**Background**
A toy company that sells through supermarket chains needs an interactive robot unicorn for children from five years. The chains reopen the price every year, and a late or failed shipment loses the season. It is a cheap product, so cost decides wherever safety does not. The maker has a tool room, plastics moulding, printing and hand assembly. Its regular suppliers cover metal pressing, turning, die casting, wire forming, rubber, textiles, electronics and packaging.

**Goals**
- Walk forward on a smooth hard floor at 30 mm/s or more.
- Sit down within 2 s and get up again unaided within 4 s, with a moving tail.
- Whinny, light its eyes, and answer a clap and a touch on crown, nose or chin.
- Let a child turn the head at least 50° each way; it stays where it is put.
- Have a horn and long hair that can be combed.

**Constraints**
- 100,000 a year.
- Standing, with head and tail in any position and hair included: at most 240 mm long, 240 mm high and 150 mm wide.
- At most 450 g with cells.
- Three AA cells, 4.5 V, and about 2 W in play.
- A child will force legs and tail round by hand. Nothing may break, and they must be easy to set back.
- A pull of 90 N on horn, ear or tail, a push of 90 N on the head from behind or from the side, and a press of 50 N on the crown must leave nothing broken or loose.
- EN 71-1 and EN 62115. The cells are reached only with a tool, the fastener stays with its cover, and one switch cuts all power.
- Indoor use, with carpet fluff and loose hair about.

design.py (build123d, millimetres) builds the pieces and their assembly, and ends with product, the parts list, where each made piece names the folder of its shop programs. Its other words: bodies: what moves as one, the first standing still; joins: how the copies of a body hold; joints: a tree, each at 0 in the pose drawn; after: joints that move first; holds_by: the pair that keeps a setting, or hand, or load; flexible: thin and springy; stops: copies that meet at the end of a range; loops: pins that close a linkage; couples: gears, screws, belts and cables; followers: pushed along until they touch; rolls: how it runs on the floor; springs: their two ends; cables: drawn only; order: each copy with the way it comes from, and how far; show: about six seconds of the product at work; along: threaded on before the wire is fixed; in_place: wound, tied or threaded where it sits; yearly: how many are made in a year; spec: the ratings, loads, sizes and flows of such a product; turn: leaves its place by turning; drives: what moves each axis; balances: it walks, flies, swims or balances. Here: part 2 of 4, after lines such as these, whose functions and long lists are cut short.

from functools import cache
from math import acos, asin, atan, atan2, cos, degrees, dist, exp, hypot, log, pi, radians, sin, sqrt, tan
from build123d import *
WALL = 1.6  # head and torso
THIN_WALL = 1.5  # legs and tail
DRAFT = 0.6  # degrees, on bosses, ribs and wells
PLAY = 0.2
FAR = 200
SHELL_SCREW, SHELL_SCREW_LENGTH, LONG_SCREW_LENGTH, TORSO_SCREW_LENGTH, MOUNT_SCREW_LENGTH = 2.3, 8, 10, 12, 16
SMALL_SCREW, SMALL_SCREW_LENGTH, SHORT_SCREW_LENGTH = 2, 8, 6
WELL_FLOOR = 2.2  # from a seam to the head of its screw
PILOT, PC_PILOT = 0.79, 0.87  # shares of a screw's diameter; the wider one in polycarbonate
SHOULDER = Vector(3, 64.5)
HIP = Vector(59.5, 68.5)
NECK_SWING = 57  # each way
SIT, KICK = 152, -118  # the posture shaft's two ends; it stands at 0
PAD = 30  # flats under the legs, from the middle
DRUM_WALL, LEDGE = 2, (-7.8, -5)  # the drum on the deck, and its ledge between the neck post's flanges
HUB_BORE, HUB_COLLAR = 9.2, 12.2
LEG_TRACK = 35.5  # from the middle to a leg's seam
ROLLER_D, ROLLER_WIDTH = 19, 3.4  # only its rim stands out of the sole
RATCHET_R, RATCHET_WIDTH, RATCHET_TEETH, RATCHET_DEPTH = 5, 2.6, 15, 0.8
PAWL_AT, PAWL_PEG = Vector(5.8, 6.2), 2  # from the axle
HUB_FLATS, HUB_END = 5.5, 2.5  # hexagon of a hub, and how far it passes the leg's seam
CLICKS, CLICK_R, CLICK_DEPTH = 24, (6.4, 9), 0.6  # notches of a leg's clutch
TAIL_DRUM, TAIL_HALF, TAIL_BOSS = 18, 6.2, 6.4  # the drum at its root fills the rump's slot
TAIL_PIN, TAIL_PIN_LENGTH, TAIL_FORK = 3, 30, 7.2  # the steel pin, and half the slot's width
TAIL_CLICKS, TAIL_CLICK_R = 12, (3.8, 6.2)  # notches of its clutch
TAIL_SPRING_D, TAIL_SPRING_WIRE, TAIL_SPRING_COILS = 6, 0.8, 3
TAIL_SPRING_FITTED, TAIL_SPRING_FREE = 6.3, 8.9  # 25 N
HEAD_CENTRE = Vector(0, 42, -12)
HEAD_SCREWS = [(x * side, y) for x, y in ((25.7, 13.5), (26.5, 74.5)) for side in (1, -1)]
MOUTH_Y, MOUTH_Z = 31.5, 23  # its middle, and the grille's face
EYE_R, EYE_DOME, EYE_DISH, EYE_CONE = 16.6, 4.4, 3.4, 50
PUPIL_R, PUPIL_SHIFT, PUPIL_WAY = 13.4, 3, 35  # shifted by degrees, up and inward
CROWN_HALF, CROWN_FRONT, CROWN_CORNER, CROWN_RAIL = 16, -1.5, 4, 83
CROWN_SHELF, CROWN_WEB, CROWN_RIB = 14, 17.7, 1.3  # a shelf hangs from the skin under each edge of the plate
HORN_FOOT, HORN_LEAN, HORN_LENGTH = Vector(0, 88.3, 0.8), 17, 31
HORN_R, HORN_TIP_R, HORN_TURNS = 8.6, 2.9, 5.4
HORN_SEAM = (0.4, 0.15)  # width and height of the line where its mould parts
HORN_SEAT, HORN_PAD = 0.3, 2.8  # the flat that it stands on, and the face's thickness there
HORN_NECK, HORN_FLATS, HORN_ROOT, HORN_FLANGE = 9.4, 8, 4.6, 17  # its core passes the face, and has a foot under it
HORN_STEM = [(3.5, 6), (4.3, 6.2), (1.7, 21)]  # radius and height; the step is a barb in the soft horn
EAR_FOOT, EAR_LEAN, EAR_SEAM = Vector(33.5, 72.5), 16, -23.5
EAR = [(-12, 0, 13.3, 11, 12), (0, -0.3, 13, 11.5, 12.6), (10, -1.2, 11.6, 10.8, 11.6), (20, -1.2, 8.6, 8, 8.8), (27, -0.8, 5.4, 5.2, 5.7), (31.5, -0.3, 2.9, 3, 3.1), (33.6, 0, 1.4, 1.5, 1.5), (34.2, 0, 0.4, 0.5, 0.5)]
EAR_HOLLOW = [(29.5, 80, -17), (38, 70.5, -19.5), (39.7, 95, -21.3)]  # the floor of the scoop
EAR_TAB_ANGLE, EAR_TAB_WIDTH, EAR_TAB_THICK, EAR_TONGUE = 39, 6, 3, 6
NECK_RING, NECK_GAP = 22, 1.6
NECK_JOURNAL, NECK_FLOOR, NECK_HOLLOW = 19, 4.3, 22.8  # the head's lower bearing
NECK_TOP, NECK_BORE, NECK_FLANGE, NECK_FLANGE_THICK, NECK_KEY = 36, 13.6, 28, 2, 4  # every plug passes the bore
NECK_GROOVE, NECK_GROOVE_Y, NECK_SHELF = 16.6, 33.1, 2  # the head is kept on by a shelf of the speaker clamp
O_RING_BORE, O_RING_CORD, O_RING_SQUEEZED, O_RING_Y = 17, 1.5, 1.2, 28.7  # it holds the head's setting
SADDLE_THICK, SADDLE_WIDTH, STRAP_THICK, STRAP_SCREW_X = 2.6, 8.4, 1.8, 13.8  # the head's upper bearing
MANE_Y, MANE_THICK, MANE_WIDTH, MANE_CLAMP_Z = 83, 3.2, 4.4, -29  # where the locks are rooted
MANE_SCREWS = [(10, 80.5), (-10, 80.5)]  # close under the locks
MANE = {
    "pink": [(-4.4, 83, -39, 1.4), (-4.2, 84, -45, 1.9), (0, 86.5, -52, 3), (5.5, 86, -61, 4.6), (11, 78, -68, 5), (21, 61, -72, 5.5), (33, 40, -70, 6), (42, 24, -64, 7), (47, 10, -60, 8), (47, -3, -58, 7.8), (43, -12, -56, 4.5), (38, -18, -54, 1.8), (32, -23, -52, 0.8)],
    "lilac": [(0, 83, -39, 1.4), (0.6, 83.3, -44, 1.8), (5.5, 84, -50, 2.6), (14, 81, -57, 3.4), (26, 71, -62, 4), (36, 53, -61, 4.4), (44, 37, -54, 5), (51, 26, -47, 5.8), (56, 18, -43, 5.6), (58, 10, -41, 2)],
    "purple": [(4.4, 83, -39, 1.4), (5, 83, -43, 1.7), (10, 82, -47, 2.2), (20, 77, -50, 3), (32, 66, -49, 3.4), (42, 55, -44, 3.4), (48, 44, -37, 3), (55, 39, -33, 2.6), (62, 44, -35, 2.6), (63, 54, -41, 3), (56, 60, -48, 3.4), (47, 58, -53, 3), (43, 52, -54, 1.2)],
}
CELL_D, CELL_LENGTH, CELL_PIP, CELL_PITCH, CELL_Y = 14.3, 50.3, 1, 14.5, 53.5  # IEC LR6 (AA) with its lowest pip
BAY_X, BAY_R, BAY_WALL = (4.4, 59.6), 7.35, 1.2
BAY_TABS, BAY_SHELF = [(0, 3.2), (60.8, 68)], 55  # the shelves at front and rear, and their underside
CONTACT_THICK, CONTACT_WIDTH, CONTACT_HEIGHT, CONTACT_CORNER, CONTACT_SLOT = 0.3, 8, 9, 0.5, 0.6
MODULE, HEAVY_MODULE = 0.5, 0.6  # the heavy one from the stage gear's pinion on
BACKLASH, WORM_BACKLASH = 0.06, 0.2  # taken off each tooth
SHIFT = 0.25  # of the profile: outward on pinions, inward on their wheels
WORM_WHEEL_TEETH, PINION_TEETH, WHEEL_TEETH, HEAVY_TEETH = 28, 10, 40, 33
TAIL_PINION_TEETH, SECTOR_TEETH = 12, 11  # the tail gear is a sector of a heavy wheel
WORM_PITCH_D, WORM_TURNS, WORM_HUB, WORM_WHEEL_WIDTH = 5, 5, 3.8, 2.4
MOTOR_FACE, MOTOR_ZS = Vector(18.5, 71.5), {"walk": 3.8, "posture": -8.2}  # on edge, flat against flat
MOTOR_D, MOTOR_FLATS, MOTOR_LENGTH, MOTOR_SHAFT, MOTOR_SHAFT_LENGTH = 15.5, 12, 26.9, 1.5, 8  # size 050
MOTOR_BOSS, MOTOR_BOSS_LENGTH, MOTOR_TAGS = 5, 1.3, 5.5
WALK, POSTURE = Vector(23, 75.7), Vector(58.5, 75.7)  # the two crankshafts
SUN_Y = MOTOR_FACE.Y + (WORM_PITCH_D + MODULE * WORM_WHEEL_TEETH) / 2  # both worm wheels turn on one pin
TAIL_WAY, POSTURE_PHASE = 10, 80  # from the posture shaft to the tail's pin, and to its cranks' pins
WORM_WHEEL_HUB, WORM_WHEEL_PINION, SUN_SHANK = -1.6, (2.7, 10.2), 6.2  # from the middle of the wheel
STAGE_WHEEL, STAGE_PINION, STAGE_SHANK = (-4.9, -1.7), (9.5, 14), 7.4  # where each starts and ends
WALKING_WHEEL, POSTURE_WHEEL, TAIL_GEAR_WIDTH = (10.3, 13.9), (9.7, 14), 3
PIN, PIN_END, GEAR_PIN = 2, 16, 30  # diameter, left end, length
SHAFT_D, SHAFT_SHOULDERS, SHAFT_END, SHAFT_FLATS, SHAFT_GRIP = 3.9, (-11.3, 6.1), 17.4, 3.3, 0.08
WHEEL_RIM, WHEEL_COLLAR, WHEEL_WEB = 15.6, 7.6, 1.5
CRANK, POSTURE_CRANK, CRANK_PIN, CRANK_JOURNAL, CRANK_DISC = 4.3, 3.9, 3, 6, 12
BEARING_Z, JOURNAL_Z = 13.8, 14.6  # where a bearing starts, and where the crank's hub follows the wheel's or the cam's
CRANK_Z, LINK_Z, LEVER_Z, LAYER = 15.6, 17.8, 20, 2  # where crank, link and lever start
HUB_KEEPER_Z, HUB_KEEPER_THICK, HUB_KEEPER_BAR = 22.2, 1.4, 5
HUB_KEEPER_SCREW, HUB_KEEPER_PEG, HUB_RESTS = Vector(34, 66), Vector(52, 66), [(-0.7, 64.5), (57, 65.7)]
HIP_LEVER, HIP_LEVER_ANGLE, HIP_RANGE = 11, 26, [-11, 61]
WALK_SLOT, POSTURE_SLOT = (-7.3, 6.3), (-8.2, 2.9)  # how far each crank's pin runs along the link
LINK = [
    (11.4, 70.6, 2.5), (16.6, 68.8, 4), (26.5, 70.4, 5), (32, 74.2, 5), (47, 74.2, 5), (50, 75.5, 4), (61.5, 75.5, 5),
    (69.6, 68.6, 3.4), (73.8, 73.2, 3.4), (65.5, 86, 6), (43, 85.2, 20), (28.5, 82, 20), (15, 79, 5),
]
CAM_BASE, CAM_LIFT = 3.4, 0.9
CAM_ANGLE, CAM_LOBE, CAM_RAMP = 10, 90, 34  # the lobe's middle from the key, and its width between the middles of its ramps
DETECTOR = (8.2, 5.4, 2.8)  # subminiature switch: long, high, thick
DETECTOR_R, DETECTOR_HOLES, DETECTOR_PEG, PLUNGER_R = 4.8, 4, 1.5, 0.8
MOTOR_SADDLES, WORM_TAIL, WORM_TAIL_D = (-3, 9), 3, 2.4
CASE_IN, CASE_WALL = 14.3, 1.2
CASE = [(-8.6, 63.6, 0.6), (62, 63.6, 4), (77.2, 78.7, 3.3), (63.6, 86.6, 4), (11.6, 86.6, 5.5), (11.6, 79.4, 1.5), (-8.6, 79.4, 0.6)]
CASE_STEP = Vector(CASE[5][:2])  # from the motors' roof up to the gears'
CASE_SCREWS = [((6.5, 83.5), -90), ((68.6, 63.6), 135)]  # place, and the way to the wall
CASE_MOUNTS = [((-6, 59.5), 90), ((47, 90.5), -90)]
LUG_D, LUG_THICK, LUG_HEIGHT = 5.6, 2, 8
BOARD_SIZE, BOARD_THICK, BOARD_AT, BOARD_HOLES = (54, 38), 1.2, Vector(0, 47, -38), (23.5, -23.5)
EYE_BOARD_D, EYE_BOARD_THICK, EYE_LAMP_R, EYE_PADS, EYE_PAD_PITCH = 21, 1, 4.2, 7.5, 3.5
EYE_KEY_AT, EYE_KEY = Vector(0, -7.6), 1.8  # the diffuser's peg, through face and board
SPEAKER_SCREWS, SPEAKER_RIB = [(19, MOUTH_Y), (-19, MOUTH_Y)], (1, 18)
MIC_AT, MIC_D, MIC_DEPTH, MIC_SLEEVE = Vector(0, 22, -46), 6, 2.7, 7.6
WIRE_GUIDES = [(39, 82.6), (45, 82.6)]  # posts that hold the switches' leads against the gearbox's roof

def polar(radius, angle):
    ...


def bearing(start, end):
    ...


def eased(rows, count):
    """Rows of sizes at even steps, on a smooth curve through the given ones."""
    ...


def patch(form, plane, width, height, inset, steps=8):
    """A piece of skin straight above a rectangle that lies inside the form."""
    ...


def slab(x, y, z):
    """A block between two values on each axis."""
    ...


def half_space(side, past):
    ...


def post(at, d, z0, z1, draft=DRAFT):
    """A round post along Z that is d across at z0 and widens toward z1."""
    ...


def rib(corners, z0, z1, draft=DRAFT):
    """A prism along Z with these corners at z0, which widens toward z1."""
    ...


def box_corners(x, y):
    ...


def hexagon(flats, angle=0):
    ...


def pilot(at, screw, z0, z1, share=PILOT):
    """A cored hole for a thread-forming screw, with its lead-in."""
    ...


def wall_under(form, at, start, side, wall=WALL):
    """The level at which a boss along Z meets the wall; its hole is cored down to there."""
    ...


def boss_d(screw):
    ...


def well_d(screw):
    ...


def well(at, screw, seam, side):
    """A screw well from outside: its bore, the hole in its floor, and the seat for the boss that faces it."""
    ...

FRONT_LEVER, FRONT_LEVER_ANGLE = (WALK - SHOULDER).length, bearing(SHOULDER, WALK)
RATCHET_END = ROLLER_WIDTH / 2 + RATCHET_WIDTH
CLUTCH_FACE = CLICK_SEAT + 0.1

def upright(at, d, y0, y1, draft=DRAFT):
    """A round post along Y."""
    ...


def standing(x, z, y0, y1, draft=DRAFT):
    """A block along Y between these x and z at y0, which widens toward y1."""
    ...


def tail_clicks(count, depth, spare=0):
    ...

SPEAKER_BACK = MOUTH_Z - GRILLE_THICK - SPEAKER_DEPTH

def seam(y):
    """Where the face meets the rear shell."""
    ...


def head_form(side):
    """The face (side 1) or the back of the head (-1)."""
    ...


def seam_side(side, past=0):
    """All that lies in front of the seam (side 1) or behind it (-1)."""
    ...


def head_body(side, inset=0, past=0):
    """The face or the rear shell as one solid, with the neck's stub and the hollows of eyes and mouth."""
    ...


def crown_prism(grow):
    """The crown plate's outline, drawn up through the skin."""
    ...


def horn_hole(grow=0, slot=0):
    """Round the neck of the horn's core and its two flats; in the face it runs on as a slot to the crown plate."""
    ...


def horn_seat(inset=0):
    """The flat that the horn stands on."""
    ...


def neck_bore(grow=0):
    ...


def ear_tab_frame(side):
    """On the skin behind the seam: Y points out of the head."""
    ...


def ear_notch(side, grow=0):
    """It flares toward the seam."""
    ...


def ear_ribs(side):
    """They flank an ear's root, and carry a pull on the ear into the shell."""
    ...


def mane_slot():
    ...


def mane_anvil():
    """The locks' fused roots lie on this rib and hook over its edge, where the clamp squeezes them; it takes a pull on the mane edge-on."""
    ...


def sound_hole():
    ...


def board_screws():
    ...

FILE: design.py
@cache
def make_rear_shell():
    bosses = [*((at, BOARD_AT.Z) for at in board_screws()), *((at, MANE_CLAMP_Z) for at in MANE_SCREWS)]
    with BuildPart() as room:
        add(head_body(-1, WALL, 1))
        add([post(at, well_d(SHELL_SCREW) + 2.4, seam(at[1]), -70) for at in HEAD_SCREWS], mode=Mode.SUBTRACT)
        add([post(at, boss_d(SHELL_SCREW), top, -70) for at, top in bosses], mode=Mode.SUBTRACT)
        add([mane_anvil(), *ear_ribs(1), *ear_ribs(-1)], mode=Mode.SUBTRACT)
        add(post(MIC_AT, MIC_SLEEVE + 2.2, MIC_AT.Z + MIC_DEPTH + 1, -70), mode=Mode.SUBTRACT)
    with BuildPart() as shell:
        add(head_body(-1))
        add(room.part, mode=Mode.SUBTRACT)
        add([well(at, SHELL_SCREW, seam(at[1]), -1) for at in HEAD_SCREWS], mode=Mode.SUBTRACT)
        add([pilot(at, SHELL_SCREW, top, wall_under(head_form(-1), at, top, -1)) for at, top in bosses], mode=Mode.SUBTRACT)
        add([post(MIC_AT, MIC_SLEEVE, MIC_AT.Z, MIC_AT.Z + 6), sound_hole()], mode=Mode.SUBTRACT)
        add([ear_notch(1), ear_notch(-1), mane_slot(), neck_bore()], mode=Mode.SUBTRACT)
    return shell.part


@cache
def under_crown(inset, middle=-11.5, size=(39, 26)):
    """What lies under the top of the head, or under a face that is inset from it."""
    top = patch(head_form(1), Plane((0, 70, middle), (1, 0, 0), (0, 1, 0)), *size, inset)
    return Solid.extrude(top, (0, -20, 0))


@cache
def make_crown_plate():
    """Its runners lie on the face's shelves, and its tabs under the skin."""
    tabs = [slab((side * (CROWN_HALF - 1.2), side * (CROWN_WEB - 0.3)), (CROWN_RAIL + 1.2, 95), (-15, -8)) for side in (1, -1)]
    runners = [standing((side * (CROWN_SHELF + 0.4), side * (CROWN_SHELF + 1.5)), (-18, -5), CROWN_RAIL, 95) for side in (1, -1)]
    with BuildPart() as plate:
        add(crown_prism(-0.15) & under_crown(0))
        add(under_crown(WALL) - tabs - runners, mode=Mode.SUBTRACT)
        add([tab & under_crown(WALL + 0.1) for tab in tabs])
        add([seam_side(-1, 0.15), horn_hole(), horn_seat()], mode=Mode.SUBTRACT)
    return plate.part


def horn_hollow():
    return post((0, 0), 6, -HORN_ROOT, HORN_STEM[-1][1] - 2, -6)


def horn_stem():
    with BuildPart() as stem:
        with BuildSketch(Plane.XZ):
            Polygon((0, -HORN_ROOT), (HORN_NECK / 2, -HORN_ROOT), (HORN_NECK / 2, HORN_SEAT + 0.5), *HORN_STEM, (0, HORN_STEM[-1][1] + 0.3), align=None)
        revolve(axis=Axis.Z)
        add([slab((side * HORN_FLATS / 2, side * HORN_NECK), (-HORN_NECK, HORN_NECK), (-HORN_ROOT, HORN_STEM[0][1] - 1)) for side in (1, -1)], mode=Mode.SUBTRACT)
    return stem.part


@cache
def make_horn_core():
    """The horn is moulded over its stem; its foot lies under the face's pad, ahead of the neck and on both sides."""
    top = HORN_SEAT - HORN_PAD - 0.05
    with BuildPart() as core:
        with BuildSketch(Plane.XZ):
            Polygon((0, -HORN_ROOT), (HORN_FLANGE / 2, -HORN_ROOT), (HORN_FLANGE / 2, top - 0.1), (HORN_FLATS / 2, top), (0, top), align=None)
        revolve(axis=Axis.Z)
        add(slab((-HORN_FLANGE, HORN_FLANGE), (HORN_NECK / 4, HORN_FLANGE), (-HORN_ROOT, 0)), mode=Mode.SUBTRACT)
        add(horn_stem())
        add(horn_hollow(), mode=Mode.SUBTRACT)
    return core.part


def horn_point(turn, across):
    """On the spiral's skin, at the height of this turn; across runs from 0 in one groove to 1 in the next."""
    share = turn / HORN_TURNS
    radius = HORN_R + (HORN_TIP_R - HORN_R) * share
    height = (HORN_LENGTH - HORN_TIP_R) * share * (1.12 - 0.12 * share)
    groove = 0.17 * radius if share > 0.5 else 0.085 * (HORN_R + HORN_TIP_R)
    return polar(radius - groove * (2 * across - 1) ** 2, 360 * (turn + across)) + (0, 0, height)


def horn_section(turn):
    """One turn of the spiral, seen along the horn; it starts and ends in the groove."""
    points = [horn_point(turn, k / 12) for k in range(13)]
    return Wire([Edge.make_spline(points[:7]), Edge.make_spline(points[6:])])


def horn_seam():
    """The fine ridge up the horn's front, where its mould parts."""
    wide, high = HORN_SEAM
    beads = [[horn_point(k - 0.25 + t, 1 - t) + (0, -high, 0) for t in (0, 0.5, 1)] for k in range(round(HORN_TURNS))]
    beads.append([beads[-1][-1], *(horn_point(len(beads) - 0.25 + t, 1 - t) + (0, -high, 0) for t in (0.3, 0.6))])
    corners = [beads[-1][-1], beads[-1][-1] + (0, 2, 0), beads[0][0] + (0, 3, 0), beads[0][0]]
    outline = Wire([*(Edge.make_three_point_arc(*bead) for bead in beads), *(Edge.make_line(a, b) for a, b in zip(corners, corners[1:]))])
    return Solid.extrude(Pos(X=-wide / 2) * Face(outline), (wide, 0, 0))


@cache
def horn_body():
    with BuildPart() as horn:
        add(Solid.make_loft([horn_section(k / 10) for k in range(-6, round(HORN_TURNS * 10) + 1)]))
        with Locations((0, 0, HORN_LENGTH - HORN_TIP_R)):
            Sphere(HORN_TIP_R + 0.1)
        add(horn_seam())
        add(post((0, 0), 2, HORN_SEAT - 0.2, HORN_SEAT + 0.6, 87) + post((0, 0), 30, HORN_SEAT + 0.6, FAR, 0), mode=Mode.INTERSECT)
    return horn.part


@cache
def make_horn():
    """A soft spiral round a stiff core."""
    with BuildPart() as horn:
        add(horn_body())
        add(horn_stem(), mode=Mode.SUBTRACT)
    return horn.part


def ear_body(side, inset=0, past=0):
    """The front (side 1) or back (-1) half of the left ear, before the head is taken from it."""
    front = [(-1, 0), (-0.93, 0.55), (-0.66, 0.97), (-0.25, 0.92), (0.25, 0.7), (0.7, 0.46), (0.93, 0.24), (1, 0)]
    back = [(-1, 0), (-0.9, 0.42), (-0.6, 0.8), (-0.2, 0.98), (0.2, 0.98), (0.6, 0.8), (0.9, 0.42), (1, 0)]
    frame, sections = Pos(EAR_FOOT.X, EAR_FOOT.Y, EAR_SEAM) * Rot(Z=-EAR_LEAN), []
    for along, shift, half, *depths in eased(EAR, 28):
        if half < 2 * inset + 0.2:
            continue
        shrink = inset * (1 + max(along, 0) / 150)
        points = [Vector(shift + t * (half - shrink), along - (along < 0) * past, side * (d * (depths[side < 0] - shrink + past) - past)) for t, d in (front if side > 0 else back)]
        sections.append(frame * Wire([Edge.make_spline(points, parameters=list(range(8))), Edge.make_line(points[-1], points[0])]))
    return Solid.make_loft(sections)


@cache
def under_ear(side, inset=-0.15):
    """The head under an ear's half; the front half's seat runs straight on behind the seam."""
    way = polar(1, EAR_TAB_ANGLE + 3)
    plane = Plane(Vector(0, HEAD_CENTRE.Y, EAR_SEAM) + way * 30, (0, 0, 1), way)
    front, back = head_form(1), head_form(-1)

    def form(x, y, z):
        if z > seam(y):
            return front(x, y, z)
        return front(x, y, seam(y)) - 0.012 * (seam(y) - z) if side > 0 else back(x, y, z)

    return Solid.extrude(patch(form, plane, 30, 42, inset), way * -30)


def ear_scoop(inset=0):
    """A hollow with a floor like a pointed arch."""

    def arch(size, rise):
        middle = sum((Vector(p) for p in EAR_HOLLOW), Vector()) / 3
        corners = [(Vector(p) - middle) * size for p in EAR_HOLLOW]
        return Pos(middle + (0, 0, rise)) * Wire([Edge.make_three_point_arc(a, (a + b) * 0.62, b) for a, b in zip(corners, corners[1:] + corners[:1])])

    return Solid.make_loft([arch(size + 0.2 * inset, rise - inset) for size, rise in ((1, 0), (1.3, 1.8), (1.85, 9 + inset))])


def ear_pocket():
    """Cored from behind, round a post that carries the root."""
    half = EAR_TAB_WIDTH / 2 + 0.4
    root = ear_tab_frame(1) * rib(box_corners((-half, half), (-3, 2.2)), EAR_SEAM - 2, EAR_SEAM + 12)
    return ear_body(1, THIN_WALL + 1.1, 1) - [ear_scoop(THIN_WALL), root]


@cache
def make_ear_front():
    """Its tongue is glued flush into a notch of the face, and the rear shell closes round its T-shaped root; a low step locates the back half."""
    half = EAR_TAB_WIDTH / 2
    root = [(-half, 1.5), (-half, -2.2), (-half - 1.8, -2.4), (-half - 1.8, -3.8), (half + 1.8, -3.8), (half + 1.8, -2.4), (half, -2.2), (half, 1.5)]
    tongue = ear_tab_frame(1) * rib(box_corners((-half, half), (-2.2, 1)), EAR_SEAM, EAR_SEAM + EAR_TONGUE, 0)
    with BuildPart() as ear:
        add(ear_body(1))
        add(ear_body(-1, THIN_WALL + 0.15, 0.3) & slab((0, 60), (84, 120), (EAR_SEAM - 0.8, EAR_SEAM + 1)))
        add(ear_pocket(), mode=Mode.SUBTRACT)
        add(under_ear(1), mode=Mode.SUBTRACT)
        add([ear_tab_frame(1) * rib(root[::-1], EAR_SEAM, EAR_SEAM + EAR_TAB_THICK, 0), tongue])
        add(ear_scoop() - ear_tab_frame(1) * slab((-half - 1, half + 1), (-5, 0), (EAR_SEAM, 0)), mode=Mode.SUBTRACT)
    return ear.part


@cache
def make_ear_back():
    with BuildPart() as ear:
        add(ear_body(-1))
        add(ear_body(-1, THIN_WALL, 0.3), mode=Mode.SUBTRACT)
        add(under_ear(-1), mode=Mode.SUBTRACT)
    return ear.part


EYE_BALL = (EYE_R**2 + EYE_DOME**2) / (2 * EYE_DOME)  # radius of the eye's dome
EYE_CORE = EYE_DOME - EYE_BALL
EYE_BOARD_Z = -EYE_DISH - WALL
PUPIL_FRAME = Pos(Z=EYE_CORE) * Rot(X=-PUPIL_SHIFT) * Pos(Z=-EYE_CORE)


def dome(top, thick, radius):
    """A cap of the eye's ball, this far under its skin."""
    with BuildPart() as cap:
        with BuildSketch(Plane.XZ):
            with Locations((0, EYE_CORE)):
                Circle(EYE_BALL - top)
                Circle(EYE_BALL - top - thick, mode=Mode.SUBTRACT)
            Polygon((0, -8), (radius - 1, -8), (radius + 1, 12), (0, 12), align=None, mode=Mode.INTERSECT)
        revolve(axis=Axis.Z)
    return cap.part


@cache
def make_eye_lens():
    """The dark dome in the middle of an eye; the lamps light the ring round it."""
    with BuildPart() as lens:
        add(dome(0, 1, PUPIL_R))
    return lens.part


@cache
def make_eye_diffuser():
    """Its boss ends short of the lamp board, so that the screw clamps the bowl between the board and this cone."""
    with BuildPart() as diffuser:
        add(dome(0.1, 2, EYE_R + 1))
        add(post((0, 0), 2 * EYE_R - 2 * 4 * tan(radians(EYE_CONE)), -4, 6, EYE_CONE), mode=Mode.INTERSECT)
        add(PUPIL_FRAME * dome(-1, 2.03, PUPIL_R + 0.1), mode=Mode.SUBTRACT)
        add(post((0, 0), boss_d(SMALL_SCREW), EYE_BOARD_Z + 0.1, EYE_DOME - 1.8))
        add(post(EYE_KEY_AT, EYE_KEY - 0.1, EYE_BOARD_Z - EYE_BOARD_THICK, EYE_DOME - 2.6))
        add(pilot((0, 0), SMALL_SCREW, EYE_BOARD_Z + 0.1, EYE_DOME - 2.4, PC_PILOT), mode=Mode.SUBTRACT)
    return diffuser.part


@cache
def make_lock(name):
    """A lock of the mane: fluted strands that twist along their way, from a fused, flat root."""
    rows = list(eased(MANE[name], 48))
    across, sections = Vector(1, 0, 0), []
    for k, (*middle, radius) in enumerate(rows):
        way = (Vector(rows[min(k + 1, len(rows) - 1)][:3]) - Vector(rows[max(k - 1, 0)][:3])).normalized()
        across = (across - way * across.dot(way)).normalized()
        points = [polar(radius * (1 if i % 2 else 0.78 + 0.05 * (i % 3)), 15 * i + 3 * k) for i in range(25)]
        strands = [Edge.make_three_point_arc(*points[i : i + 3]) for i in range(0, 24, 2)]
        sections.append(Plane(middle, across, way).location * Wire(strands))
    x, y = rows[0][:2]
    half = MANE_WIDTH / 2
    with BuildPart() as lock:
        add(Solid.make_loft(sections))
        add(slab((x - half, x + half), (y - MANE_THICK / 2, y + MANE_THICK / 2), (MANE_CLAMP_Z, rows[0][2] - 0.6)))
        add(slab((x - half, x + half), (MANE_SCREWS[0][1] - 3, y), (MANE_CLAMP_Z, MANE_CLAMP_Z - 2)) - mane_anvil())
    return lock.part


# ================================================================ drive
def mesh_distance(teeth_a, teeth_b, module=MODULE):
    return module * (teeth_a + teeth_b) / 2


def between(a, reach_a, b, reach_b):
    """The place under the line from a to b that lies so far from each."""
    span = (b - a).length
    return a + polar(reach_a, bearing(a, b) - degrees(acos((reach_a**2 + span**2 - reach_b**2) / (2 * reach_a * span))))


def meshing(teeth, centre, other_teeth, other_centre, other_angle):
    """The angle at which a gear's teeth fall between those of another."""
    line = bearing(other_centre, centre)
    return line + 180 + ((line - other_angle) * other_teeth / 360 % 1 - 0.5) * 360 / teeth


SUN_REACH = mesh_distance(PINION_TEETH, WHEEL_TEETH)
SUN = Vector(WALK.X + sqrt(SUN_REACH**2 - (SUN_Y - WALK.Y) ** 2), SUN_Y)
STAGE = between(SUN, SUN_REACH, POSTURE, mesh_distance(PINION_TEETH, HEAVY_TEETH, HEAVY_MODULE))
TAIL_PIVOT = POSTURE + polar(mesh_distance(TAIL_PINION_TEETH, HEAVY_TEETH, HEAVY_MODULE), TAIL_WAY)
TAIL_GEAR_ANGLE = meshing(HEAVY_TEETH, TAIL_PIVOT, TAIL_PINION_TEETH, POSTURE, TAIL_WAY)
TAIL_ROOM, TAIL_SPRING_SEAT = HEAVY_MODULE * HEAVY_TEETH + 1.8, -TAIL_HALF - TAIL_SPRING_FITTED

WALK_KEY = FRONT_LEVER_ANGLE + 90  # square to the pins, so that one crank, turned over, suits the other side
HIP_PIN = HIP + polar(HIP_LEVER, HIP_LEVER_ANGLE)
POSTURE_PIN = POSTURE + polar(POSTURE_CRANK, POSTURE_PHASE)
CASE_OUT = CASE_IN + CASE_WALL
WORM_LENGTH = WORM_TURNS * pi * MODULE
WORM_START = SUN.X - WORM_LENGTH / 2 - MOTOR_FACE.X  # from the motor's face
HUMP_R = MODULE * WORM_WHEEL_TEETH / 2 + 0.9  # the worm wheels' room
SIDE_MOTORS = {1: MOTOR_ZS["walk"], -1: MOTOR_ZS["posture"]}  # each half seats one motor
PIN_BOSSES = [(SUN, MOTOR_ZS["posture"] + WORM_WHEEL_HUB - 0.1), (STAGE, STAGE_WHEEL[0] - PLAY)]  # place, and top of the boss
# Each switch: its shaft, where the lobe's middle stands as drawn, and its own bearing. The lobe turns clockwise.
# Home changes over as the legs come square, standing as the hips come upright, and limit at both ends of the posture's range.
DETECTORS = {
    "standing": (POSTURE, POSTURE_PHASE + CAM_ANGLE, POSTURE_PHASE + CAM_ANGLE + CAM_LOBE / 2),
    "limit": (POSTURE, POSTURE_PHASE + CAM_ANGLE, POSTURE_PHASE + CAM_ANGLE - SIT - CAM_LOBE / 2),
    "home": (WALK, WALK_KEY + CAM_ANGLE, WALK_KEY + CAM_ANGLE - CAM_LOBE / 2),
}


def gear_face(teeth, shift, module):
    """Involute teeth of 20 degrees, with parallel flanks under the base circle; the first points along X."""
    pitch = module * teeth / 2
    base, root, tip = pitch * cos(radians(20)), pitch + (shift - 1.2) * module, pitch + (shift + 0.9) * module
    thick = (pi / 2 + 2 * shift * tan(radians(20))) * module - BACKLASH

    def half_angle(radius):
        pressure = acos(min(base / radius, 1))
        return degrees(thick / (2 * pitch) + tan(radians(20)) - radians(20) - tan(pressure) + pressure)

    start = max(base, root + 0.15)
    radii, edges = (start, (start + tip) / 2, tip), []
    for k in range(teeth):
        middle, step = 360 * k / teeth, 360 / teeth
        rising, falling = ([polar(r, middle + way * half_angle(r)) for r in radii] for way in (-1, 1))
        foot = half_angle(start) * start / root
        edges += [Edge.make_line(polar(root, middle - foot), rising[0]), Edge.make_three_point_arc(*rising), Edge.make_line(rising[2], falling[2])]
        edges += [Edge.make_three_point_arc(*falling[::-1]), Edge.make_line(falling[0], polar(root, middle + foot))]
        edges += [Edge.make_line(polar(root, middle + foot), polar(root, middle + step - foot))]
    return Face(Wire(edges))


def gear(teeth, z0, z1, module=MODULE):
    shift = {WORM_WHEEL_TEETH: 0, WHEEL_TEETH: -SHIFT, HEAVY_TEETH: -SHIFT}.get(teeth, SHIFT)
    return Solid.extrude(Pos(Z=z0) * gear_face(teeth, shift, module), (0, 0, z1 - z0))


def bore(d, z0, z1, at=(0, 0), ends=(1, 1)):
    """A plain bore along Z, with a lead-in at each end."""
    way = 1 if z1 > z0 else -1
    hole = post(at, d, z0, z1, 0)
    for end, z, inward in zip(ends, (z0, z1), (way, -way)):
        if end:
            hole += post(at, d + 0.6, z, z + inward * 0.35, -45)
    return hole


def shaft_section(grow=0):
    """A hexagon without its corner at -X: whatever is pressed on goes on in one position only."""
    corners = hexagon(SHAFT_FLATS + grow)
    return [*corners[4:], *corners[:3]]


def shaft_hole(z0, z1):
    """Pressed onto the end of a crankshaft, from z0."""
    way = 1 if z1 > z0 else -1
    corners = shaft_section(-SHAFT_GRIP)
    return rib(corners, z0, z1, 0) + rib(corners, z0 + way * 0.3, z0, 40)


def motor_can(grow=0):
    """Along Z, with its face at the origin and its flats toward X."""
    half = MOTOR_FLATS / 2 + grow
    return post((0, 0), MOTOR_D + 2 * grow, 0, -MOTOR_LENGTH, 0) & slab((-half, half), (-MOTOR_D, MOTOR_D), (0, -MOTOR_LENGTH))


@cache
def make_motor_case():
    """Its solder tags stand on the end cap."""
    with BuildPart() as case:
        add([motor_can(), post((0, 0), MOTOR_BOSS, MOTOR_BOSS_LENGTH, -MOTOR_LENGTH - MOTOR_BOSS_LENGTH, 0)])
        add([slab((-0.75, 0.75), (y - 0.15, y + 0.15), (-MOTOR_LENGTH, -MOTOR_LENGTH - 2)) for y in (MOTOR_TAGS, -MOTOR_TAGS)])
        add(post((0, 0), MOTOR_SHAFT + 0.06, 2, -MOTOR_LENGTH - 0.8, 0), mode=Mode.SUBTRACT)
    return case.part


@cache
def make_motor_rotor():
    with BuildPart() as rotor:
        add(post((0, 0), MOTOR_SHAFT, -MOTOR_LENGTH - 0.7, MOTOR_SHAFT_LENGTH, 0))
        chamfer(rotor.edges().sort_by(Axis.Z)[-1], 0.2)
    return rotor.part


@cache
def make_worm():
    """One start, right hand; a fork of the gearbox catches its tail before it can jump a tooth."""
    lead, pitch = pi * MODULE, WORM_PITCH_D / 2
    root, tip = pitch - 1.1 * MODULE, pitch + 0.9 * MODULE

    def half_angle(radius):
        return 360 * ((lead / 2 - WORM_BACKLASH) / 2 - (radius - pitch) * tan(radians(20))) / lead

    flanks = [[polar(r, way * half_angle(r)) for r in (root + (tip - root) * k / 6 for k in range(7))] for way in (-1, 1)]
    rounds = [Edge.make_three_point_arc(flanks[0][k], polar(r, a), flanks[1][k]) for k, r, a in ((0, root, 180), (-1, tip, 0))]
    section = Face(Wire([*rounds, *(Edge.make_spline(flank) for flank in flanks)]))
    first, end = WORM_START, WORM_START + WORM_TURNS * lead
    turn = Solid.extrude_linear_with_rotation(section, (0, 0, 0), (0, 0, lead), 360)
    with BuildPart() as worm:
        add([Pos(Z=first + k * lead) * turn for k in range(WORM_TURNS)])
        add([post((0, 0), WORM_HUB, MOTOR_BOSS_LENGTH + 0.4, MOTOR_SHAFT_LENGTH + 1, 0), post((0, 0), 2 * root - 0.3, MOTOR_SHAFT_LENGTH + 1, first + 0.5, 0)])
        add(post((0, 0), WORM_TAIL_D, end - 1, end + WORM_TAIL, 0))
        add(bore(MOTOR_SHAFT - 0.06, MOTOR_BOSS_LENGTH + 0.4, MOTOR_SHAFT_LENGTH + 0.3, ends=(1, 0)), mode=Mode.SUBTRACT)
    return worm.part


@cache
def make_worm_wheel():
    """With its pinion; the walking train's stands on the posture train's."""
    half, (start, top) = WORM_WHEEL_WIDTH / 2, WORM_WHEEL_PINION
    with BuildPart() as wheel:
        add([gear(WORM_WHEEL_TEETH, -half, half), gear(PINION_TEETH, start, top)])
        add([post((0, 0), SUN_SHANK + 0.1, start, half, 3), post((0, 0), 2 * PIN, WORM_WHEEL_HUB, -half, 0)])
        add(bore(PIN + 0.1, WORM_WHEEL_HUB, top), mode=Mode.SUBTRACT)
    return wheel.part


@cache
def make_stage_gear():
    """It takes the posture train across the gearbox, past the walking train."""
    with BuildPart() as stage:
        add([gear(WHEEL_TEETH, *STAGE_WHEEL), gear(PINION_TEETH, *STAGE_PINION, HEAVY_MODULE)])
        add(post((0, 0), WHEEL_RIM, STAGE_WHEEL[0] + WHEEL_WEB, STAGE_WHEEL[1]), mode=Mode.SUBTRACT)
        add(post((0, 0), STAGE_SHANK + 0.1, STAGE_PINION[0], STAGE_WHEEL[0] + WHEEL_WEB))
        add(bore(PIN + 0.1, STAGE_WHEEL[0], STAGE_PINION[1]), mode=Mode.SUBTRACT)
        for end, inward in ((STAGE_WHEEL[0], 1), (STAGE_PINION[1], -1)):  # the ends of the long bore have draft
            add(post((0, 0), PIN + 0.1, end + inward * 2 * PIN, end), mode=Mode.SUBTRACT)
    return stage.part


def last_wheel(teeth, layer, module):
    """The last wheel of a train; its hub is its shaft's left journal, and its collar runs against the bearing."""
    start, top = layer
    with BuildPart() as wheel:
        add(gear(teeth, start, top, module))
        add(post((0, 0), WHEEL_RIM, start + WHEEL_WEB, top), mode=Mode.SUBTRACT)
        add(post((0, 0), WHEEL_COLLAR, BEARING_Z - 0.1, start + WHEEL_WEB, 0))
        add(journal(start, JOURNAL_Z))
    return wheel.part


def journal(z0, z1):
    """Its end at z1 has a lead-in."""
    hub = post((0, 0), CRANK_JOURNAL, z0, z1, 0)
    return hub.chamfer(0.3, None, [hub.edges().sort_by_distance((0, 0, z1 + z1 - z0))[0]])


@cache
def make_walking_wheel():
    with BuildPart() as wheel:
        add([last_wheel(WHEEL_TEETH, WALKING_WHEEL, MODULE), post((0, 0), CRANK_JOURNAL, SHAFT_SHOULDERS[1], WALKING_WHEEL[0])])
        add(shaft_hole(SHAFT_SHOULDERS[1], JOURNAL_Z), mode=Mode.SUBTRACT)
    return wheel.part


@cache
def make_posture_wheel():
    """With the pinion that turns the tail."""
    with BuildPart() as wheel:
        add(last_wheel(HEAVY_TEETH, POSTURE_WHEEL, HEAVY_MODULE))
        add(Rot(Z=TAIL_WAY - POSTURE_PHASE) * gear(TAIL_PINION_TEETH, SHAFT_SHOULDERS[1], POSTURE_WHEEL[0], HEAVY_MODULE))
        add(shaft_hole(SHAFT_SHOULDERS[1], JOURNAL_Z), mode=Mode.SUBTRACT)
    return wheel.part


@cache
def make_tail_gear():
    """A sector; its ridges lie in the notches of the tail."""
    start, half = TAIL_HALF + 0.1, 180 * SECTOR_TEETH / HEAVY_TEETH
    top = start + TAIL_GEAR_WIDTH
    with BuildPart() as sector:
        add(gear(HEAVY_TEETH, start, top, HEAVY_MODULE))
        add(rib([(0, 0), *(polar(TAIL_ROOM, a) for a in (-half, 0, half))], start, top, 0), mode=Mode.INTERSECT)
        add([post((0, 0), 2 * TAIL_CLICK_R[1] + 0.6, start, top, 0), post((0, 0), LUG_D, top, POSTURE_WHEEL[0], 0)])
        add(tail_clicks(TAIL_CLICKS // 2, CLICK_DEPTH - 0.05))
        add(bore(TAIL_PIN + 0.1, start, POSTURE_WHEEL[0]), mode=Mode.SUBTRACT)
    return sector.part


@cache
def make_tail_spring():
    return make_ring(TAIL_SPRING_D - 2 * TAIL_SPRING_WIRE, TAIL_SPRING_D, TAIL_SPRING_FITTED)


@cache
def make_crankshaft():
    """The cam and the wheel are pressed up to its shoulders, and the cranks up to them."""
    with BuildPart() as shaft:
        add(rib(shaft_section(), -SHAFT_END, SHAFT_END, 0))
        chamfer(shaft.edges().filter_by(Plane.XY), 0.3)
        add(post((0, 0), SHAFT_D, *SHAFT_SHOULDERS, 0))
    return shaft.part


def crank_pin(z0, z1, at):
    pin = post(at, CRANK_PIN, z0, z1, 0)
    return pin.chamfer(0.25, None, [pin.edges().sort_by_distance((*at, z1 + z1 - z0))[0]])


@cache
def make_crank(walks):
    """The posture crank's pin passes the link; the walking crank's goes on through the shoulder's fork, and a layer beyond."""
    place, end = ((0, -CRANK), LEVER_Z + 2 * LAYER) if walks else ((POSTURE_CRANK, 0), LINK_Z + LAYER)
    with BuildPart() as crank:
        add([journal(CRANK_Z, JOURNAL_Z), post((0, 0), CRANK_DISC, CRANK_Z, LINK_Z - PLAY, 0)])
        add(crank_pin(LINK_Z - PLAY, end, place))
        add(shaft_hole(JOURNAL_Z, LINK_Z - PLAY), mode=Mode.SUBTRACT)
    return crank.part


def cam_radius(angle):
    """At this angle from the middle of the lobe."""
    share = min(max((abs(angle) - (CAM_LOBE - CAM_RAMP) / 2) / CAM_RAMP, 0), 1)
    return CAM_BASE + CAM_LIFT * cos(share * pi / 2) ** 2


def plunger_lift(name):
    """How far the cam presses a switch in, as drawn."""
    _, lobe, switch = DETECTORS[name]
    points = [polar(cam_radius((switch + a / 4 - lobe + 180) % 360 - 180), a / 4) for a in range(-32, 33)]
    return max(point.X + sqrt(PLUNGER_R**2 - point.Y**2) for point in points) - CAM_BASE - PLUNGER_R


@cache
def make_posture_cam():
    """One on each crankshaft; its hub is the shaft's right journal."""
    start, crest, foot = 0.1 - BEARING_Z, (CAM_LOBE - CAM_RAMP) / 2, (CAM_LOBE + CAM_RAMP) / 2
    with BuildPart() as cam:
        with BuildSketch(Plane.XY.offset(start)):
            with BuildLine():
                for way in (1, -1):
                    Spline(*(polar(cam_radius(a), CAM_ANGLE + way * a) for a in (crest + CAM_RAMP * k / 8 for k in range(9))))
                ThreePointArc(*(polar(CAM_BASE + CAM_LIFT, CAM_ANGLE + a) for a in (-crest, 0, crest)))
                ThreePointArc(*(polar(CAM_BASE, CAM_ANGLE + a) for a in (foot, 180, -foot)))
            make_face()
        extrude(amount=SHAFT_SHOULDERS[0] - start)
        add(journal(start, -JOURNAL_Z))
        add(shaft_hole(SHAFT_SHOULDERS[0], -JOURNAL_Z), mode=Mode.SUBTRACT)
    return cam.part


def detector_pegs():
    return [Vector(DETECTOR_R + DETECTOR[1] - 1.6, y) for y in (DETECTOR_HOLES / 2, -DETECTOR_HOLES / 2)]


@cache
def make_detector():
    """It looks along -X at the cam; its solder tags stand on its broad side."""
    long, high, thick = DETECTOR
    with BuildPart() as switch:
        add(slab((DETECTOR_R, DETECTOR_R + high), (-long / 2, long / 2), (0, thick)))
        add([slab((DETECTOR_R + high - 2, DETECTOR_R + high - 1), (y - 0.15, y + 0.15), (thick, thick + 1.6)) for y in (3.4, -3.4)])
        add([post(at, DETECTOR_PEG + 0.1, 0, thick, 0) for at in detector_pegs()], mode=Mode.SUBTRACT)
        add(slab((0, DETECTOR_R + 2), (-0.85, 0.85), (thick / 2 - 0.75, thick / 2 + 0.75)), mode=Mode.SUBTRACT)
    return switch.part


@cache
def make_detector_plunger():
    with BuildPart() as plunger:
        with BuildSketch(Plane.XY.offset(DETECTOR[2] / 2 - 0.7)):
            with Locations((CAM_BASE + PLUNGER_R, 0)):
                Circle(PLUNGER_R)
                Rectangle(1.5, 2 * PLUNGER_R, align=(Align.MIN, Align.CENTER))
        extrude(amount=1.4)
    return plunger.part


def case_body(side, grow, top, bottom=0):
    """The gearbox's outline between two levels; it narrows away from the seam."""
    outlines = []
    for z in (bottom, top):
        with BuildSketch() as outline:
            Polygon(*((x, y) for x, y, _ in CASE), align=None)
            for x, y, radius in CASE:
                fillet(outline.vertices().sort_by_distance((x, y, 0))[0], radius)
        outlines.append(Pos(Z=side * z) * outline.wire().offset_2d(grow + (CASE_OUT + 0.5 - z) * tan(radians(DRAFT))))
    return Solid.make_loft(outlines, ruled=True)


def lug(at, way, side, width=LUG_D, height=LUG_THICK):
    """An ear on the seam, from its screw to the wall."""
    with BuildPart() as ear:
        with BuildSketch(Plane((*at, 0), polar(1, way), (0, 0, side))):
            Circle(width / 2)
            Rectangle(LUG_D, width, align=(Align.MIN, Align.CENTER))
        extrude(amount=height, taper=DRAFT)
    return ear.part


def hump(side, grow=0):
    """The worm wheels stand out of the roof."""
    return post(SUN, 2 * (HUMP_R + grow), side * (abs(SIDE_MOTORS[side]) + WORM_WHEEL_WIDTH / 2 + 0.4 + grow), -side * (grow < CASE_WALL))


def case_openings(side):
    """Notches in the seam: behind the motors' tags, round the tail, and for the leads of the switches."""
    front, (x, y, _), cheek = CASE[0][0], CASE_STEP, POSTURE_WHEEL[0] + 0.1 if side > 0 else -TAIL_FORK
    ways = [rib(box_corners((front - 2, front + 0.9), (MOTOR_FACE.Y - MOTOR_TAGS - 0.6, y + 2)), SIDE_MOTORS[side] + side * 2.9, -side)]
    ways += [post(TAIL_PIVOT, TAIL_ROOM, cheek, -side), rib(box_corners((CASE[3][0] - 1.3, TAIL_PIVOT.X), (TAIL_PIVOT.Y, TAIL_PIVOT.Y + 12)), cheek, -side)]
    return ways + [rib(box_corners((x - 2.5, x + 2), (y + 1.6, y + 4.6)), -12.8, 1)] * (side < 0)


def worm_fork(side):
    """It reaches from the wall round the tail of the worm."""
    middle, (x, y, _), gap = SIDE_MOTORS[side], MOTOR_FACE + (WORM_START + WORM_LENGTH + 0.6, 0), WORM_TAIL_D / 2 + 0.25
    fork = rib(box_corners((x, x + 1.6), (y - 2.8, y + 2.8)), middle - side * 1.5, side * CASE_IN)
    return fork - rib(box_corners((x - 1, x + 3), (y - gap, y + gap)), middle + side * gap, middle - side * 2, 0)


@cache
def make_gearbox(side):
    """Each half seats one motor and carries a hub keeper; the right one (-1) holds the pins and the switches."""
    middle, floor, cheek = SIDE_MOTORS[side], CASE[0][1], POSTURE_WHEEL[0] if side > 0 else TAIL_SPRING_SEAT
    with BuildPart() as room:
        add([case_body(side, 0, CASE_IN, -1), hump(side)])
        add([rib(box_corners((x - 0.6, x + 0.6), (floor - 1, CASE_STEP.Y + 1)), middle + side * 3.5, side * CASE_OUT) for x in MOTOR_SADDLES], mode=Mode.SUBTRACT)
        add(Pos(MOTOR_FACE) * Pos(Z=middle) * Rot(Y=90) * motor_can(0.03) & half_space(side, 0))
        add(rib(box_corners((MOTOR_FACE.X + PLAY, MOTOR_FACE.X + 1.4), (floor - 1, floor + 1.7)), 0, side * CASE_OUT), mode=Mode.SUBTRACT)
        add([post(at, CRANK_JOURNAL + 2.4, side * BEARING_Z, side * CASE_OUT, 0) for at in (WALK, POSTURE)], mode=Mode.SUBTRACT)
    with BuildPart() as case:
        add([case_body(side, CASE_WALL, CASE_OUT), hump(side, CASE_WALL)])
        add([lug(at, way, side) for at, way in CASE_SCREWS + CASE_MOUNTS])
        if side > 0:
            add([lug(at, way, side, boss_d(SHELL_SCREW) + 0.4, LUG_HEIGHT) for at, way in CASE_SCREWS + CASE_MOUNTS])
        add([room.part, *case_openings(side)], mode=Mode.SUBTRACT)
        add([worm_fork(side), post(TAIL_PIVOT, LUG_D + 1.2 * (side < 0), cheek, side * CASE_OUT), post(TAIL_PIVOT, LUG_D, side * (CASE_OUT + 0.9), side * CASE_IN, 0)])
        add([post(at, 3, side * (LEVER_Z - PLAY), side * CASE_OUT) for at in HUB_RESTS])
        add([post(at, boss_d(SMALL_SCREW), side * HUB_KEEPER_Z, side * CASE_OUT) for at in (HUB_KEEPER_SCREW, HUB_KEEPER_PEG)])
        add(post(HUB_KEEPER_PEG, SMALL_SCREW, side * HUB_KEEPER_Z, side * (HUB_KEEPER_Z + HUB_KEEPER_THICK), -3))
        add(pilot(HUB_KEEPER_SCREW, SMALL_SCREW, side * HUB_KEEPER_Z, side * CASE_OUT), mode=Mode.SUBTRACT)
        add([bore(CRANK_JOURNAL + PLAY, side * BEARING_Z, side * CASE_OUT, at, (1, 0)) for at in (WALK, POSTURE)], mode=Mode.SUBTRACT)
        add([post(at, SHELL_SCREW + 0.25, side * (LUG_HEIGHT if side > 0 else LUG_THICK), 0) for at, _ in CASE_MOUNTS], mode=Mode.SUBTRACT)
        if side > 0:
            add([post(at, 2 * PIN + 1, STAGE_PINION[1] + 0.1, PIN_END + 1.2, 0) for at in (SUN, STAGE)])
            add([bore(PIN + 0.05, STAGE_PINION[1] + 0.1, PIN_END + 0.1, at, (1, 0)) for at in (SUN, STAGE)], mode=Mode.SUBTRACT)
            add(bore(TAIL_PIN + 0.05, cheek, TAIL_PIN_LENGTH / 2 + 0.1, TAIL_PIVOT, (1, 0)), mode=Mode.SUBTRACT)
            add([pilot(at, SHELL_SCREW, 0, LUG_HEIGHT - 1.2) for at, _ in CASE_SCREWS], mode=Mode.SUBTRACT)
        else:
            add([post(at, 2 * PIN + 0.6, top, -CASE_IN) for at, top in PIN_BOSSES])
            add([bore(PIN - 0.03, top, PIN_END - GEAR_PIN, at, (1, 0)) for at, top in PIN_BOSSES], mode=Mode.SUBTRACT)
            add(bore(TAIL_PIN - 0.04, cheek, -TAIL_PIN_LENGTH / 2, TAIL_PIVOT, (1, 0)), mode=Mode.SUBTRACT)
            add([post(at, SHELL_SCREW + 0.25, -3, 1, 0) for at, _ in CASE_SCREWS], mode=Mode.SUBTRACT)
            add([post(at, 1.6, -9.8, -CASE_IN) for at in WIRE_GUIDES])
            for shaft, _, angle in DETECTORS.values():
                add([Pos(shaft) * Rot(Z=angle) * post(at, DETECTOR_PEG, -CASE_IN, -CASE_IN + DETECTOR[2] - 0.2, 0) for at in detector_pegs()])
    return case.part


@cache
def make_hub_keeper():
    """Screwed over the levers of one side: it keeps them on their pins, and holds both hubs upright while the torso is closed."""
    stations = (SHOULDER, HUB_KEEPER_SCREW, HUB_KEEPER_PEG, HIP)
    with BuildPart() as keeper:
        with BuildSketch():
            for start, end in zip(stations, stations[1:]):
                with Locations(start):
                    SlotCenterPoint((end - start) / 2, end - start, HUB_KEEPER_BAR)
            with Locations(SHOULDER, HIP):
                Circle(HUB_COLLAR / 2)
            with Locations(HUB_KEEPER_SCREW, HUB_KEEPER_PEG):
                Circle((SMALL_SCREW + PLAY) / 2, mode=Mode.SUBTRACT)
        extrude(amount=HUB_KEEPER_THICK / 2, both=True)
        add([bore(HUB_BORE, -HUB_KEEPER_THICK / 2, HUB_KEEPER_THICK / 2, at) for at in (SHOULDER, HIP)], mode=Mode.SUBTRACT)
    return keeper.part


def leg_hub():
    """A hollow journal for torso and leg, with the hexagon that the clutch is screwed onto."""
    shoulder, end = LEG_TRACK + CLUTCH_FACE - 0.05, LEG_TRACK + HUB_END
    with BuildPart() as hub:
        add([post((0, 0), HUB_BORE - PLAY, LEVER_Z, shoulder, -DRAFT), post((0, 0), HUB_BORE, LEVER_Z, LEVER_Z + LAYER, 0)])
        chamfer(hub.edges().filter_by(GeomType.CIRCLE).sort_by(Axis.Z)[-1], 0.5)
        add(rib(hexagon(HUB_FLATS), shoulder, end - 0.4, -0.5))
        add(rib(hexagon(HUB_FLATS - 0.9), end, end - 0.4, 43))
        add(pilot((0, 0), SMALL_SCREW, end, end - 7.2), mode=Mode.SUBTRACT)
    return hub.part


def hub_core():
    return post((0, 0), HUB_BORE - 4, PAD - 1.2, LEVER_Z - 1)


@cache
def make_shoulder_hub():
    """Its fork is rocked by the pin of a walking crank."""
    slot, end = CRANK_PIN + PLAY, FRONT_LEVER + CRANK + 1
    with BuildPart() as hub:
        with BuildSketch(Plane.XY.offset(LEVER_Z)) as lever:
            half = [(0, HUB_BORE / 2), (FRONT_LEVER - CRANK / 2, HUB_BORE / 2), (end, slot / 2 + 1.8)]
            Polygon(*((x, -y) for x, y in half), *half[::-1], align=None)
            with Locations((FRONT_LEVER + CRANK, 0)):
                SlotCenterToCenter(4 * CRANK + 0.6, slot, mode=Mode.SUBTRACT)
            fillet(lever.vertices().group_by(Axis.X)[-1], 0.6)
        extrude(amount=LAYER)
        add(leg_hub())
        add(hub_core(), mode=Mode.SUBTRACT)
    return hub.part


@cache
def make_hip_hub():
    with BuildPart() as hub:
        with BuildSketch(Plane.XY.offset(LEVER_Z)):
            Polygon((0, -HUB_BORE / 2), (HIP_LEVER, -2), (HIP_LEVER, 2), (0, HUB_BORE / 2), align=None)
            with Locations((HIP_LEVER, 0)):
                Circle(2.1)
        extrude(amount=LAYER)
        add([leg_hub(), crank_pin(LEVER_Z, LINK_Z, (HIP_LEVER, 0))])
        add(hub_core(), mode=Mode.SUBTRACT)
    return hub.part


@cache
def make_side_link():
    """It seesaws on the posture crank's pin as the robot walks, and is pulled down by that pin to fold the hip."""
    slot, along = CRANK_PIN + PLAY, polar(1, FRONT_LEVER_ANGLE)
    slots = [[WALK + along * reach for reach in WALK_SLOT], [POSTURE_PIN + (reach, 0) for reach in POSTURE_SLOT]]
    with BuildPart() as link:
        with BuildSketch() as outline:
            Polygon(*((x, y) for x, y, _ in LINK), align=None)
            for x, y, radius in LINK:
                fillet(outline.vertices().sort_by_distance((x, y, 0))[0], radius)
            for start, end in slots:
                with Locations(start):
                    SlotCenterPoint((end - start) / 2, end - start, slot, mode=Mode.SUBTRACT)
            with Locations(HIP_PIN):
                Circle(slot / 2, mode=Mode.SUBTRACT)
        extrude(amount=LAYER / 2, both=True)
    return link.part


@cache
def make_roller():
    """It rolls forward only. It has a ratchet on both faces, so that it suits all four legs."""
    step = 360 / RATCHET_TEETH
    with BuildPart() as roller:
        Cylinder(ROLLER_D / 2, ROLLER_WIDTH)
        chamfer(roller.edges().filter_by(GeomType.CIRCLE), 0.5)
        tooth = [(RATCHET_R - RATCHET_DEPTH, -4), (RATCHET_R - RATCHET_DEPTH, 0), (RATCHET_R, 0), (RATCHET_R, 3)]
        add(rib([polar(r, 90 + step * k + a) for k in range(RATCHET_TEETH) for r, a in tooth], -RATCHET_END, RATCHET_END, 0))
        add(bore(boss_d(SMALL_SCREW) + 0.35, -RATCHET_END, RATCHET_END), mode=Mode.SUBTRACT)
    return roller.part


@cache
def make_pawl():
    """It lies on the ratchet by its weight; the origin is the roller's axle."""
    root = RATCHET_R - RATCHET_DEPTH
    with BuildPart() as pawl:
        with BuildSketch():
            Polygon((0.1, root + 0.05), (0.3, root + 0.05), (1.7, RATCHET_R), (PAWL_AT.X, RATCHET_R), PAWL_AT + (0, 1.4), (1.4, RATCHET_R + 1.7), (0.1, RATCHET_R + 0.4), align=None)
            with Locations(PAWL_AT):
                Circle(PAWL_PEG / 2 + 1.1)
                Circle(PAWL_PEG / 2 + 0.06, mode=Mode.SUBTRACT)
        extrude(amount=(RATCHET_WIDTH - PLAY) / 2, both=True)
    return pawl.part


@cache
def make_pin(d, length):
    with BuildPart() as pin:
        add(post((0, 0), d, 0, length, 0))
        chamfer(pin.edges().filter_by(GeomType.CIRCLE), d / 10)
    return pin.part


@cache
def make_ring(inside, outside, length):
    """A washer, or the room of a coil spring."""
    with BuildPart() as ring:
        with BuildSketch():
            Circle(outside / 2)
            Circle(inside / 2, mode=Mode.SUBTRACT)
        extrude(amount=length)
    return ring.part


@cache
def make_screw(d, length):
    """Thread-forming, with a cross-recessed pan head."""
    head, height = 0.95 * d, 0.83 * d
    with BuildPart() as screw:
        with BuildSketch(Plane.XZ) as profile:
            Polygon((0, -length), (d / 8, -length), (d / 2, 0.8 * d - length), (d / 2, 0), (head, 0), (head, height), (0, height), align=None)
            fillet(profile.vertices().sort_by_distance((head, height, 0))[0], 0.3 * d)
        revolve(axis=Axis.Z)
        for turn in (0, 90):
            with BuildSketch(Plane.XZ.rotated((0, 0, turn))):
                Polygon((-0.5 * d, height), (-0.15 * d, 0.3 * d), (0.15 * d, 0.3 * d), (0.5 * d, height), align=None)
            extrude(amount=0.11 * d, both=True, mode=Mode.SUBTRACT)
    return screw.part


# ================================================================ neck
NECK_FOOT = LEDGE[0] - NECK_FLANGE_THICK
SADDLE_Y, SADDLE_Z = (MOUTH_Y - SADDLE_WIDTH / 2, MOUTH_Y + SADDLE_WIDTH / 2), SPEAKER_BACK - SADDLE_THICK
SADDLE_BORE = O_RING_BORE + 2 * O_RING_SQUEEZED
STRAP_SCREWS = [(STRAP_SCREW_X, MOUTH_Y), (-STRAP_SCREW_X, MOUTH_Y)]


def neck_flange(y0, y1):
    """Its faces draw together toward both sides."""
    reach = NECK_FLANGE / 2 + 1
    less = reach * tan(radians(DRAFT))
    with BuildPart() as flange:
        with BuildSketch():
            Polygon((0, y0), (reach, y0 + less), (reach, y1 - less), (0, y1), (-reach, y1 - less), (-reach, y0 + less), align=None)
        extrude(amount=reach, both=True)
        add(upright(Vector(), NECK_FLANGE, y0 - 1, y1 + 1, 0), mode=Mode.INTERSECT)
    return flange.part


@cache
def make_neck_post():
    """The torso's ledge lies between its flanges, the head turns on it in two bearings, and the wires pass through it."""
    radius = NECK_JOURNAL / 2
    with BuildPart() as neck:
        with BuildSketch():
            Polygon((0, NECK_FOOT), (radius, NECK_FOOT), (radius, NECK_TOP - 0.5), (radius - 0.5, NECK_TOP), (0, NECK_TOP), align=None)
            for root, middle, half in ((O_RING_BORE / 2, O_RING_Y, 1), (NECK_GROOVE / 2, NECK_GROOVE_Y, NECK_SHELF / 2 + 0.1)):
                Polygon((root, middle - half), (radius, middle - half - 0.1), (radius, middle + half + 0.1), (root, middle + half), align=None, mode=Mode.SUBTRACT)
        revolve(axis=Axis.Y)
        with BuildSketch(Plane.XZ.offset(-NECK_GROOVE_Y)):  # the lug in the upper groove stops the head at each end of its swing
            Polygon((0, 0), polar(NECK_JOURNAL, NECK_SWING - 180), polar(NECK_JOURNAL, -NECK_SWING), align=None)
            Circle(radius, mode=Mode.INTERSECT)
        extrude(amount=NECK_SHELF, both=True)
        add([neck_flange(NECK_FOOT, LEDGE[0]), neck_flange(LEDGE[1], LEDGE[1] + NECK_FLANGE_THICK)])
        add(Rot(Y=90) * rib(box_corners((-NECK_KEY / 2, NECK_KEY / 2), (LEDGE[0] - 1, LEDGE[1] + 1)), NECK_FLANGE / 2 - 1.3, radius - 1))
        add(upright(Vector(), NECK_BORE, NECK_TOP, NECK_FOOT), mode=Mode.SUBTRACT)
    return neck.part


@cache
def make_neck_ring():
    """It fills the gap between collar and head."""
    return make_ring(NECK_JOURNAL + PLAY, NECK_RING, NECK_GAP - PLAY)


@cache
def make_speaker_clamp():
    """A bar across the speaker, with a saddle for the neck post: one shelf bears on the O-ring, the other lies in the groove."""
    shelves = [(SADDLE_BORE, (SADDLE_Y[0] + PLAY, O_RING_Y + 1.2)), (NECK_GROOVE + PLAY, (NECK_GROOVE_Y - NECK_SHELF / 2, NECK_GROOVE_Y + NECK_SHELF / 2))]
    with BuildPart() as clamp:
        with BuildSketch(Plane.XY.offset(SADDLE_Z)), Locations((0, MOUTH_Y)):
            SlotCenterToCenter(2 * SPEAKER_SCREWS[0][0], SADDLE_WIDTH)
            with GridLocations(2 * SPEAKER_SCREWS[0][0], 0, 2, 1):
                Circle((SHELL_SCREW + 0.25) / 2, mode=Mode.SUBTRACT)
        extrude(amount=SADDLE_THICK)
        add([rib(box_corners((-STRAP_SCREW_X, STRAP_SCREW_X), y), 0, SADDLE_Z, 0.5) - upright(Vector(), d, 0, NECK_TOP, 0) for d, y in shelves])
        add([post(at, boss_d(SHELL_SCREW), 0, SADDLE_Z) for at in STRAP_SCREWS])
        add([pilot(at, SHELL_SCREW, 0, SADDLE_Z) for at in STRAP_SCREWS], mode=Mode.SUBTRACT)
    return clamp.part


@cache
def make_neck_clamp():
    """A strap that closes the saddle round the neck post."""
    with BuildPart() as strap:
        add(upright(Vector(), SADDLE_BORE + 2 * STRAP_THICK, *SADDLE_Y, 0))
        add(rib(box_corners((-NECK_FLANGE, NECK_FLANGE), SADDLE_Y), 0, -NECK_FLANGE / 2, -DRAFT), mode=Mode.INTERSECT)
        with BuildSketch(), Locations((0, MOUTH_Y)):
            SlotCenterToCenter(2 * STRAP_SCREW_X - 2, SADDLE_WIDTH)
        extrude(amount=-WELL_FLOOR)
        add([upright(Vector(), SADDLE_BORE, 0, NECK_TOP, 0), *(post(at, SHELL_SCREW + 0.25, 0, -WELL_FLOOR, 0) for at in STRAP_SCREWS)], mode=Mode.SUBTRACT)
    return strap.part


@cache
def make_o_ring(inside):
    with BuildPart() as ring:
        Torus((inside + O_RING_CORD) / 2, O_RING_CORD / 2)
    return ring.part


# ================================================================ cells and switch
CELL_ZS = (CELL_PITCH, 0, -CELL_PITCH)

TAG_WIDTH, TAG_HEIGHT = 2.4, 6.8  # the solder tag of an end contact, above the cell's axis
BARB, BARB_Y = 0.45, 0.5
# Each contact: end of the bay (0 front, 1 rear), middle, and how many cells it serves.
CONTACTS = [(0, CELL_PITCH, 1), (1, CELL_PITCH / 2, 2), (0, -CELL_PITCH / 2, 2), (1, -CELL_PITCH, 1)]


def arches(grow):
    """The room of the three cells, open below."""
    with BuildPart() as room:
        with BuildSketch(Plane.YZ):
            with Locations(*((CELL_Y, z) for z in CELL_ZS)):
                Circle(BAY_R + grow)
            with Locations((CELL_Y + 1.5, 0)):
                Rectangle(3, 2 * CELL_PITCH)
        extrude(amount=BAY_TABS[1][1])
    return room.part


def bay(grow, radial):
    """The arches above the shelves, between the end walls' faces."""
    return arches(radial) & standing((BAY_X[0] - grow, BAY_X[1] + grow), (-30, 30), CELL_Y + 9, BAY_SHELF - (grow < BAY_WALL), 0.5)


def contact_width(cells):
    return CONTACT_WIDTH + (cells - 1) * CELL_PITCH


def contact_barb(cells, side):
    """It bites into the rail as the contact is pushed home; the corners run anticlockwise round the blank."""
    x = contact_width(cells) / 2
    return [(side * (x + out), y) for out, y in ((0, BARB_Y), (BARB, BARB_Y), (0, BARB_Y + 6 * BARB))][::side]
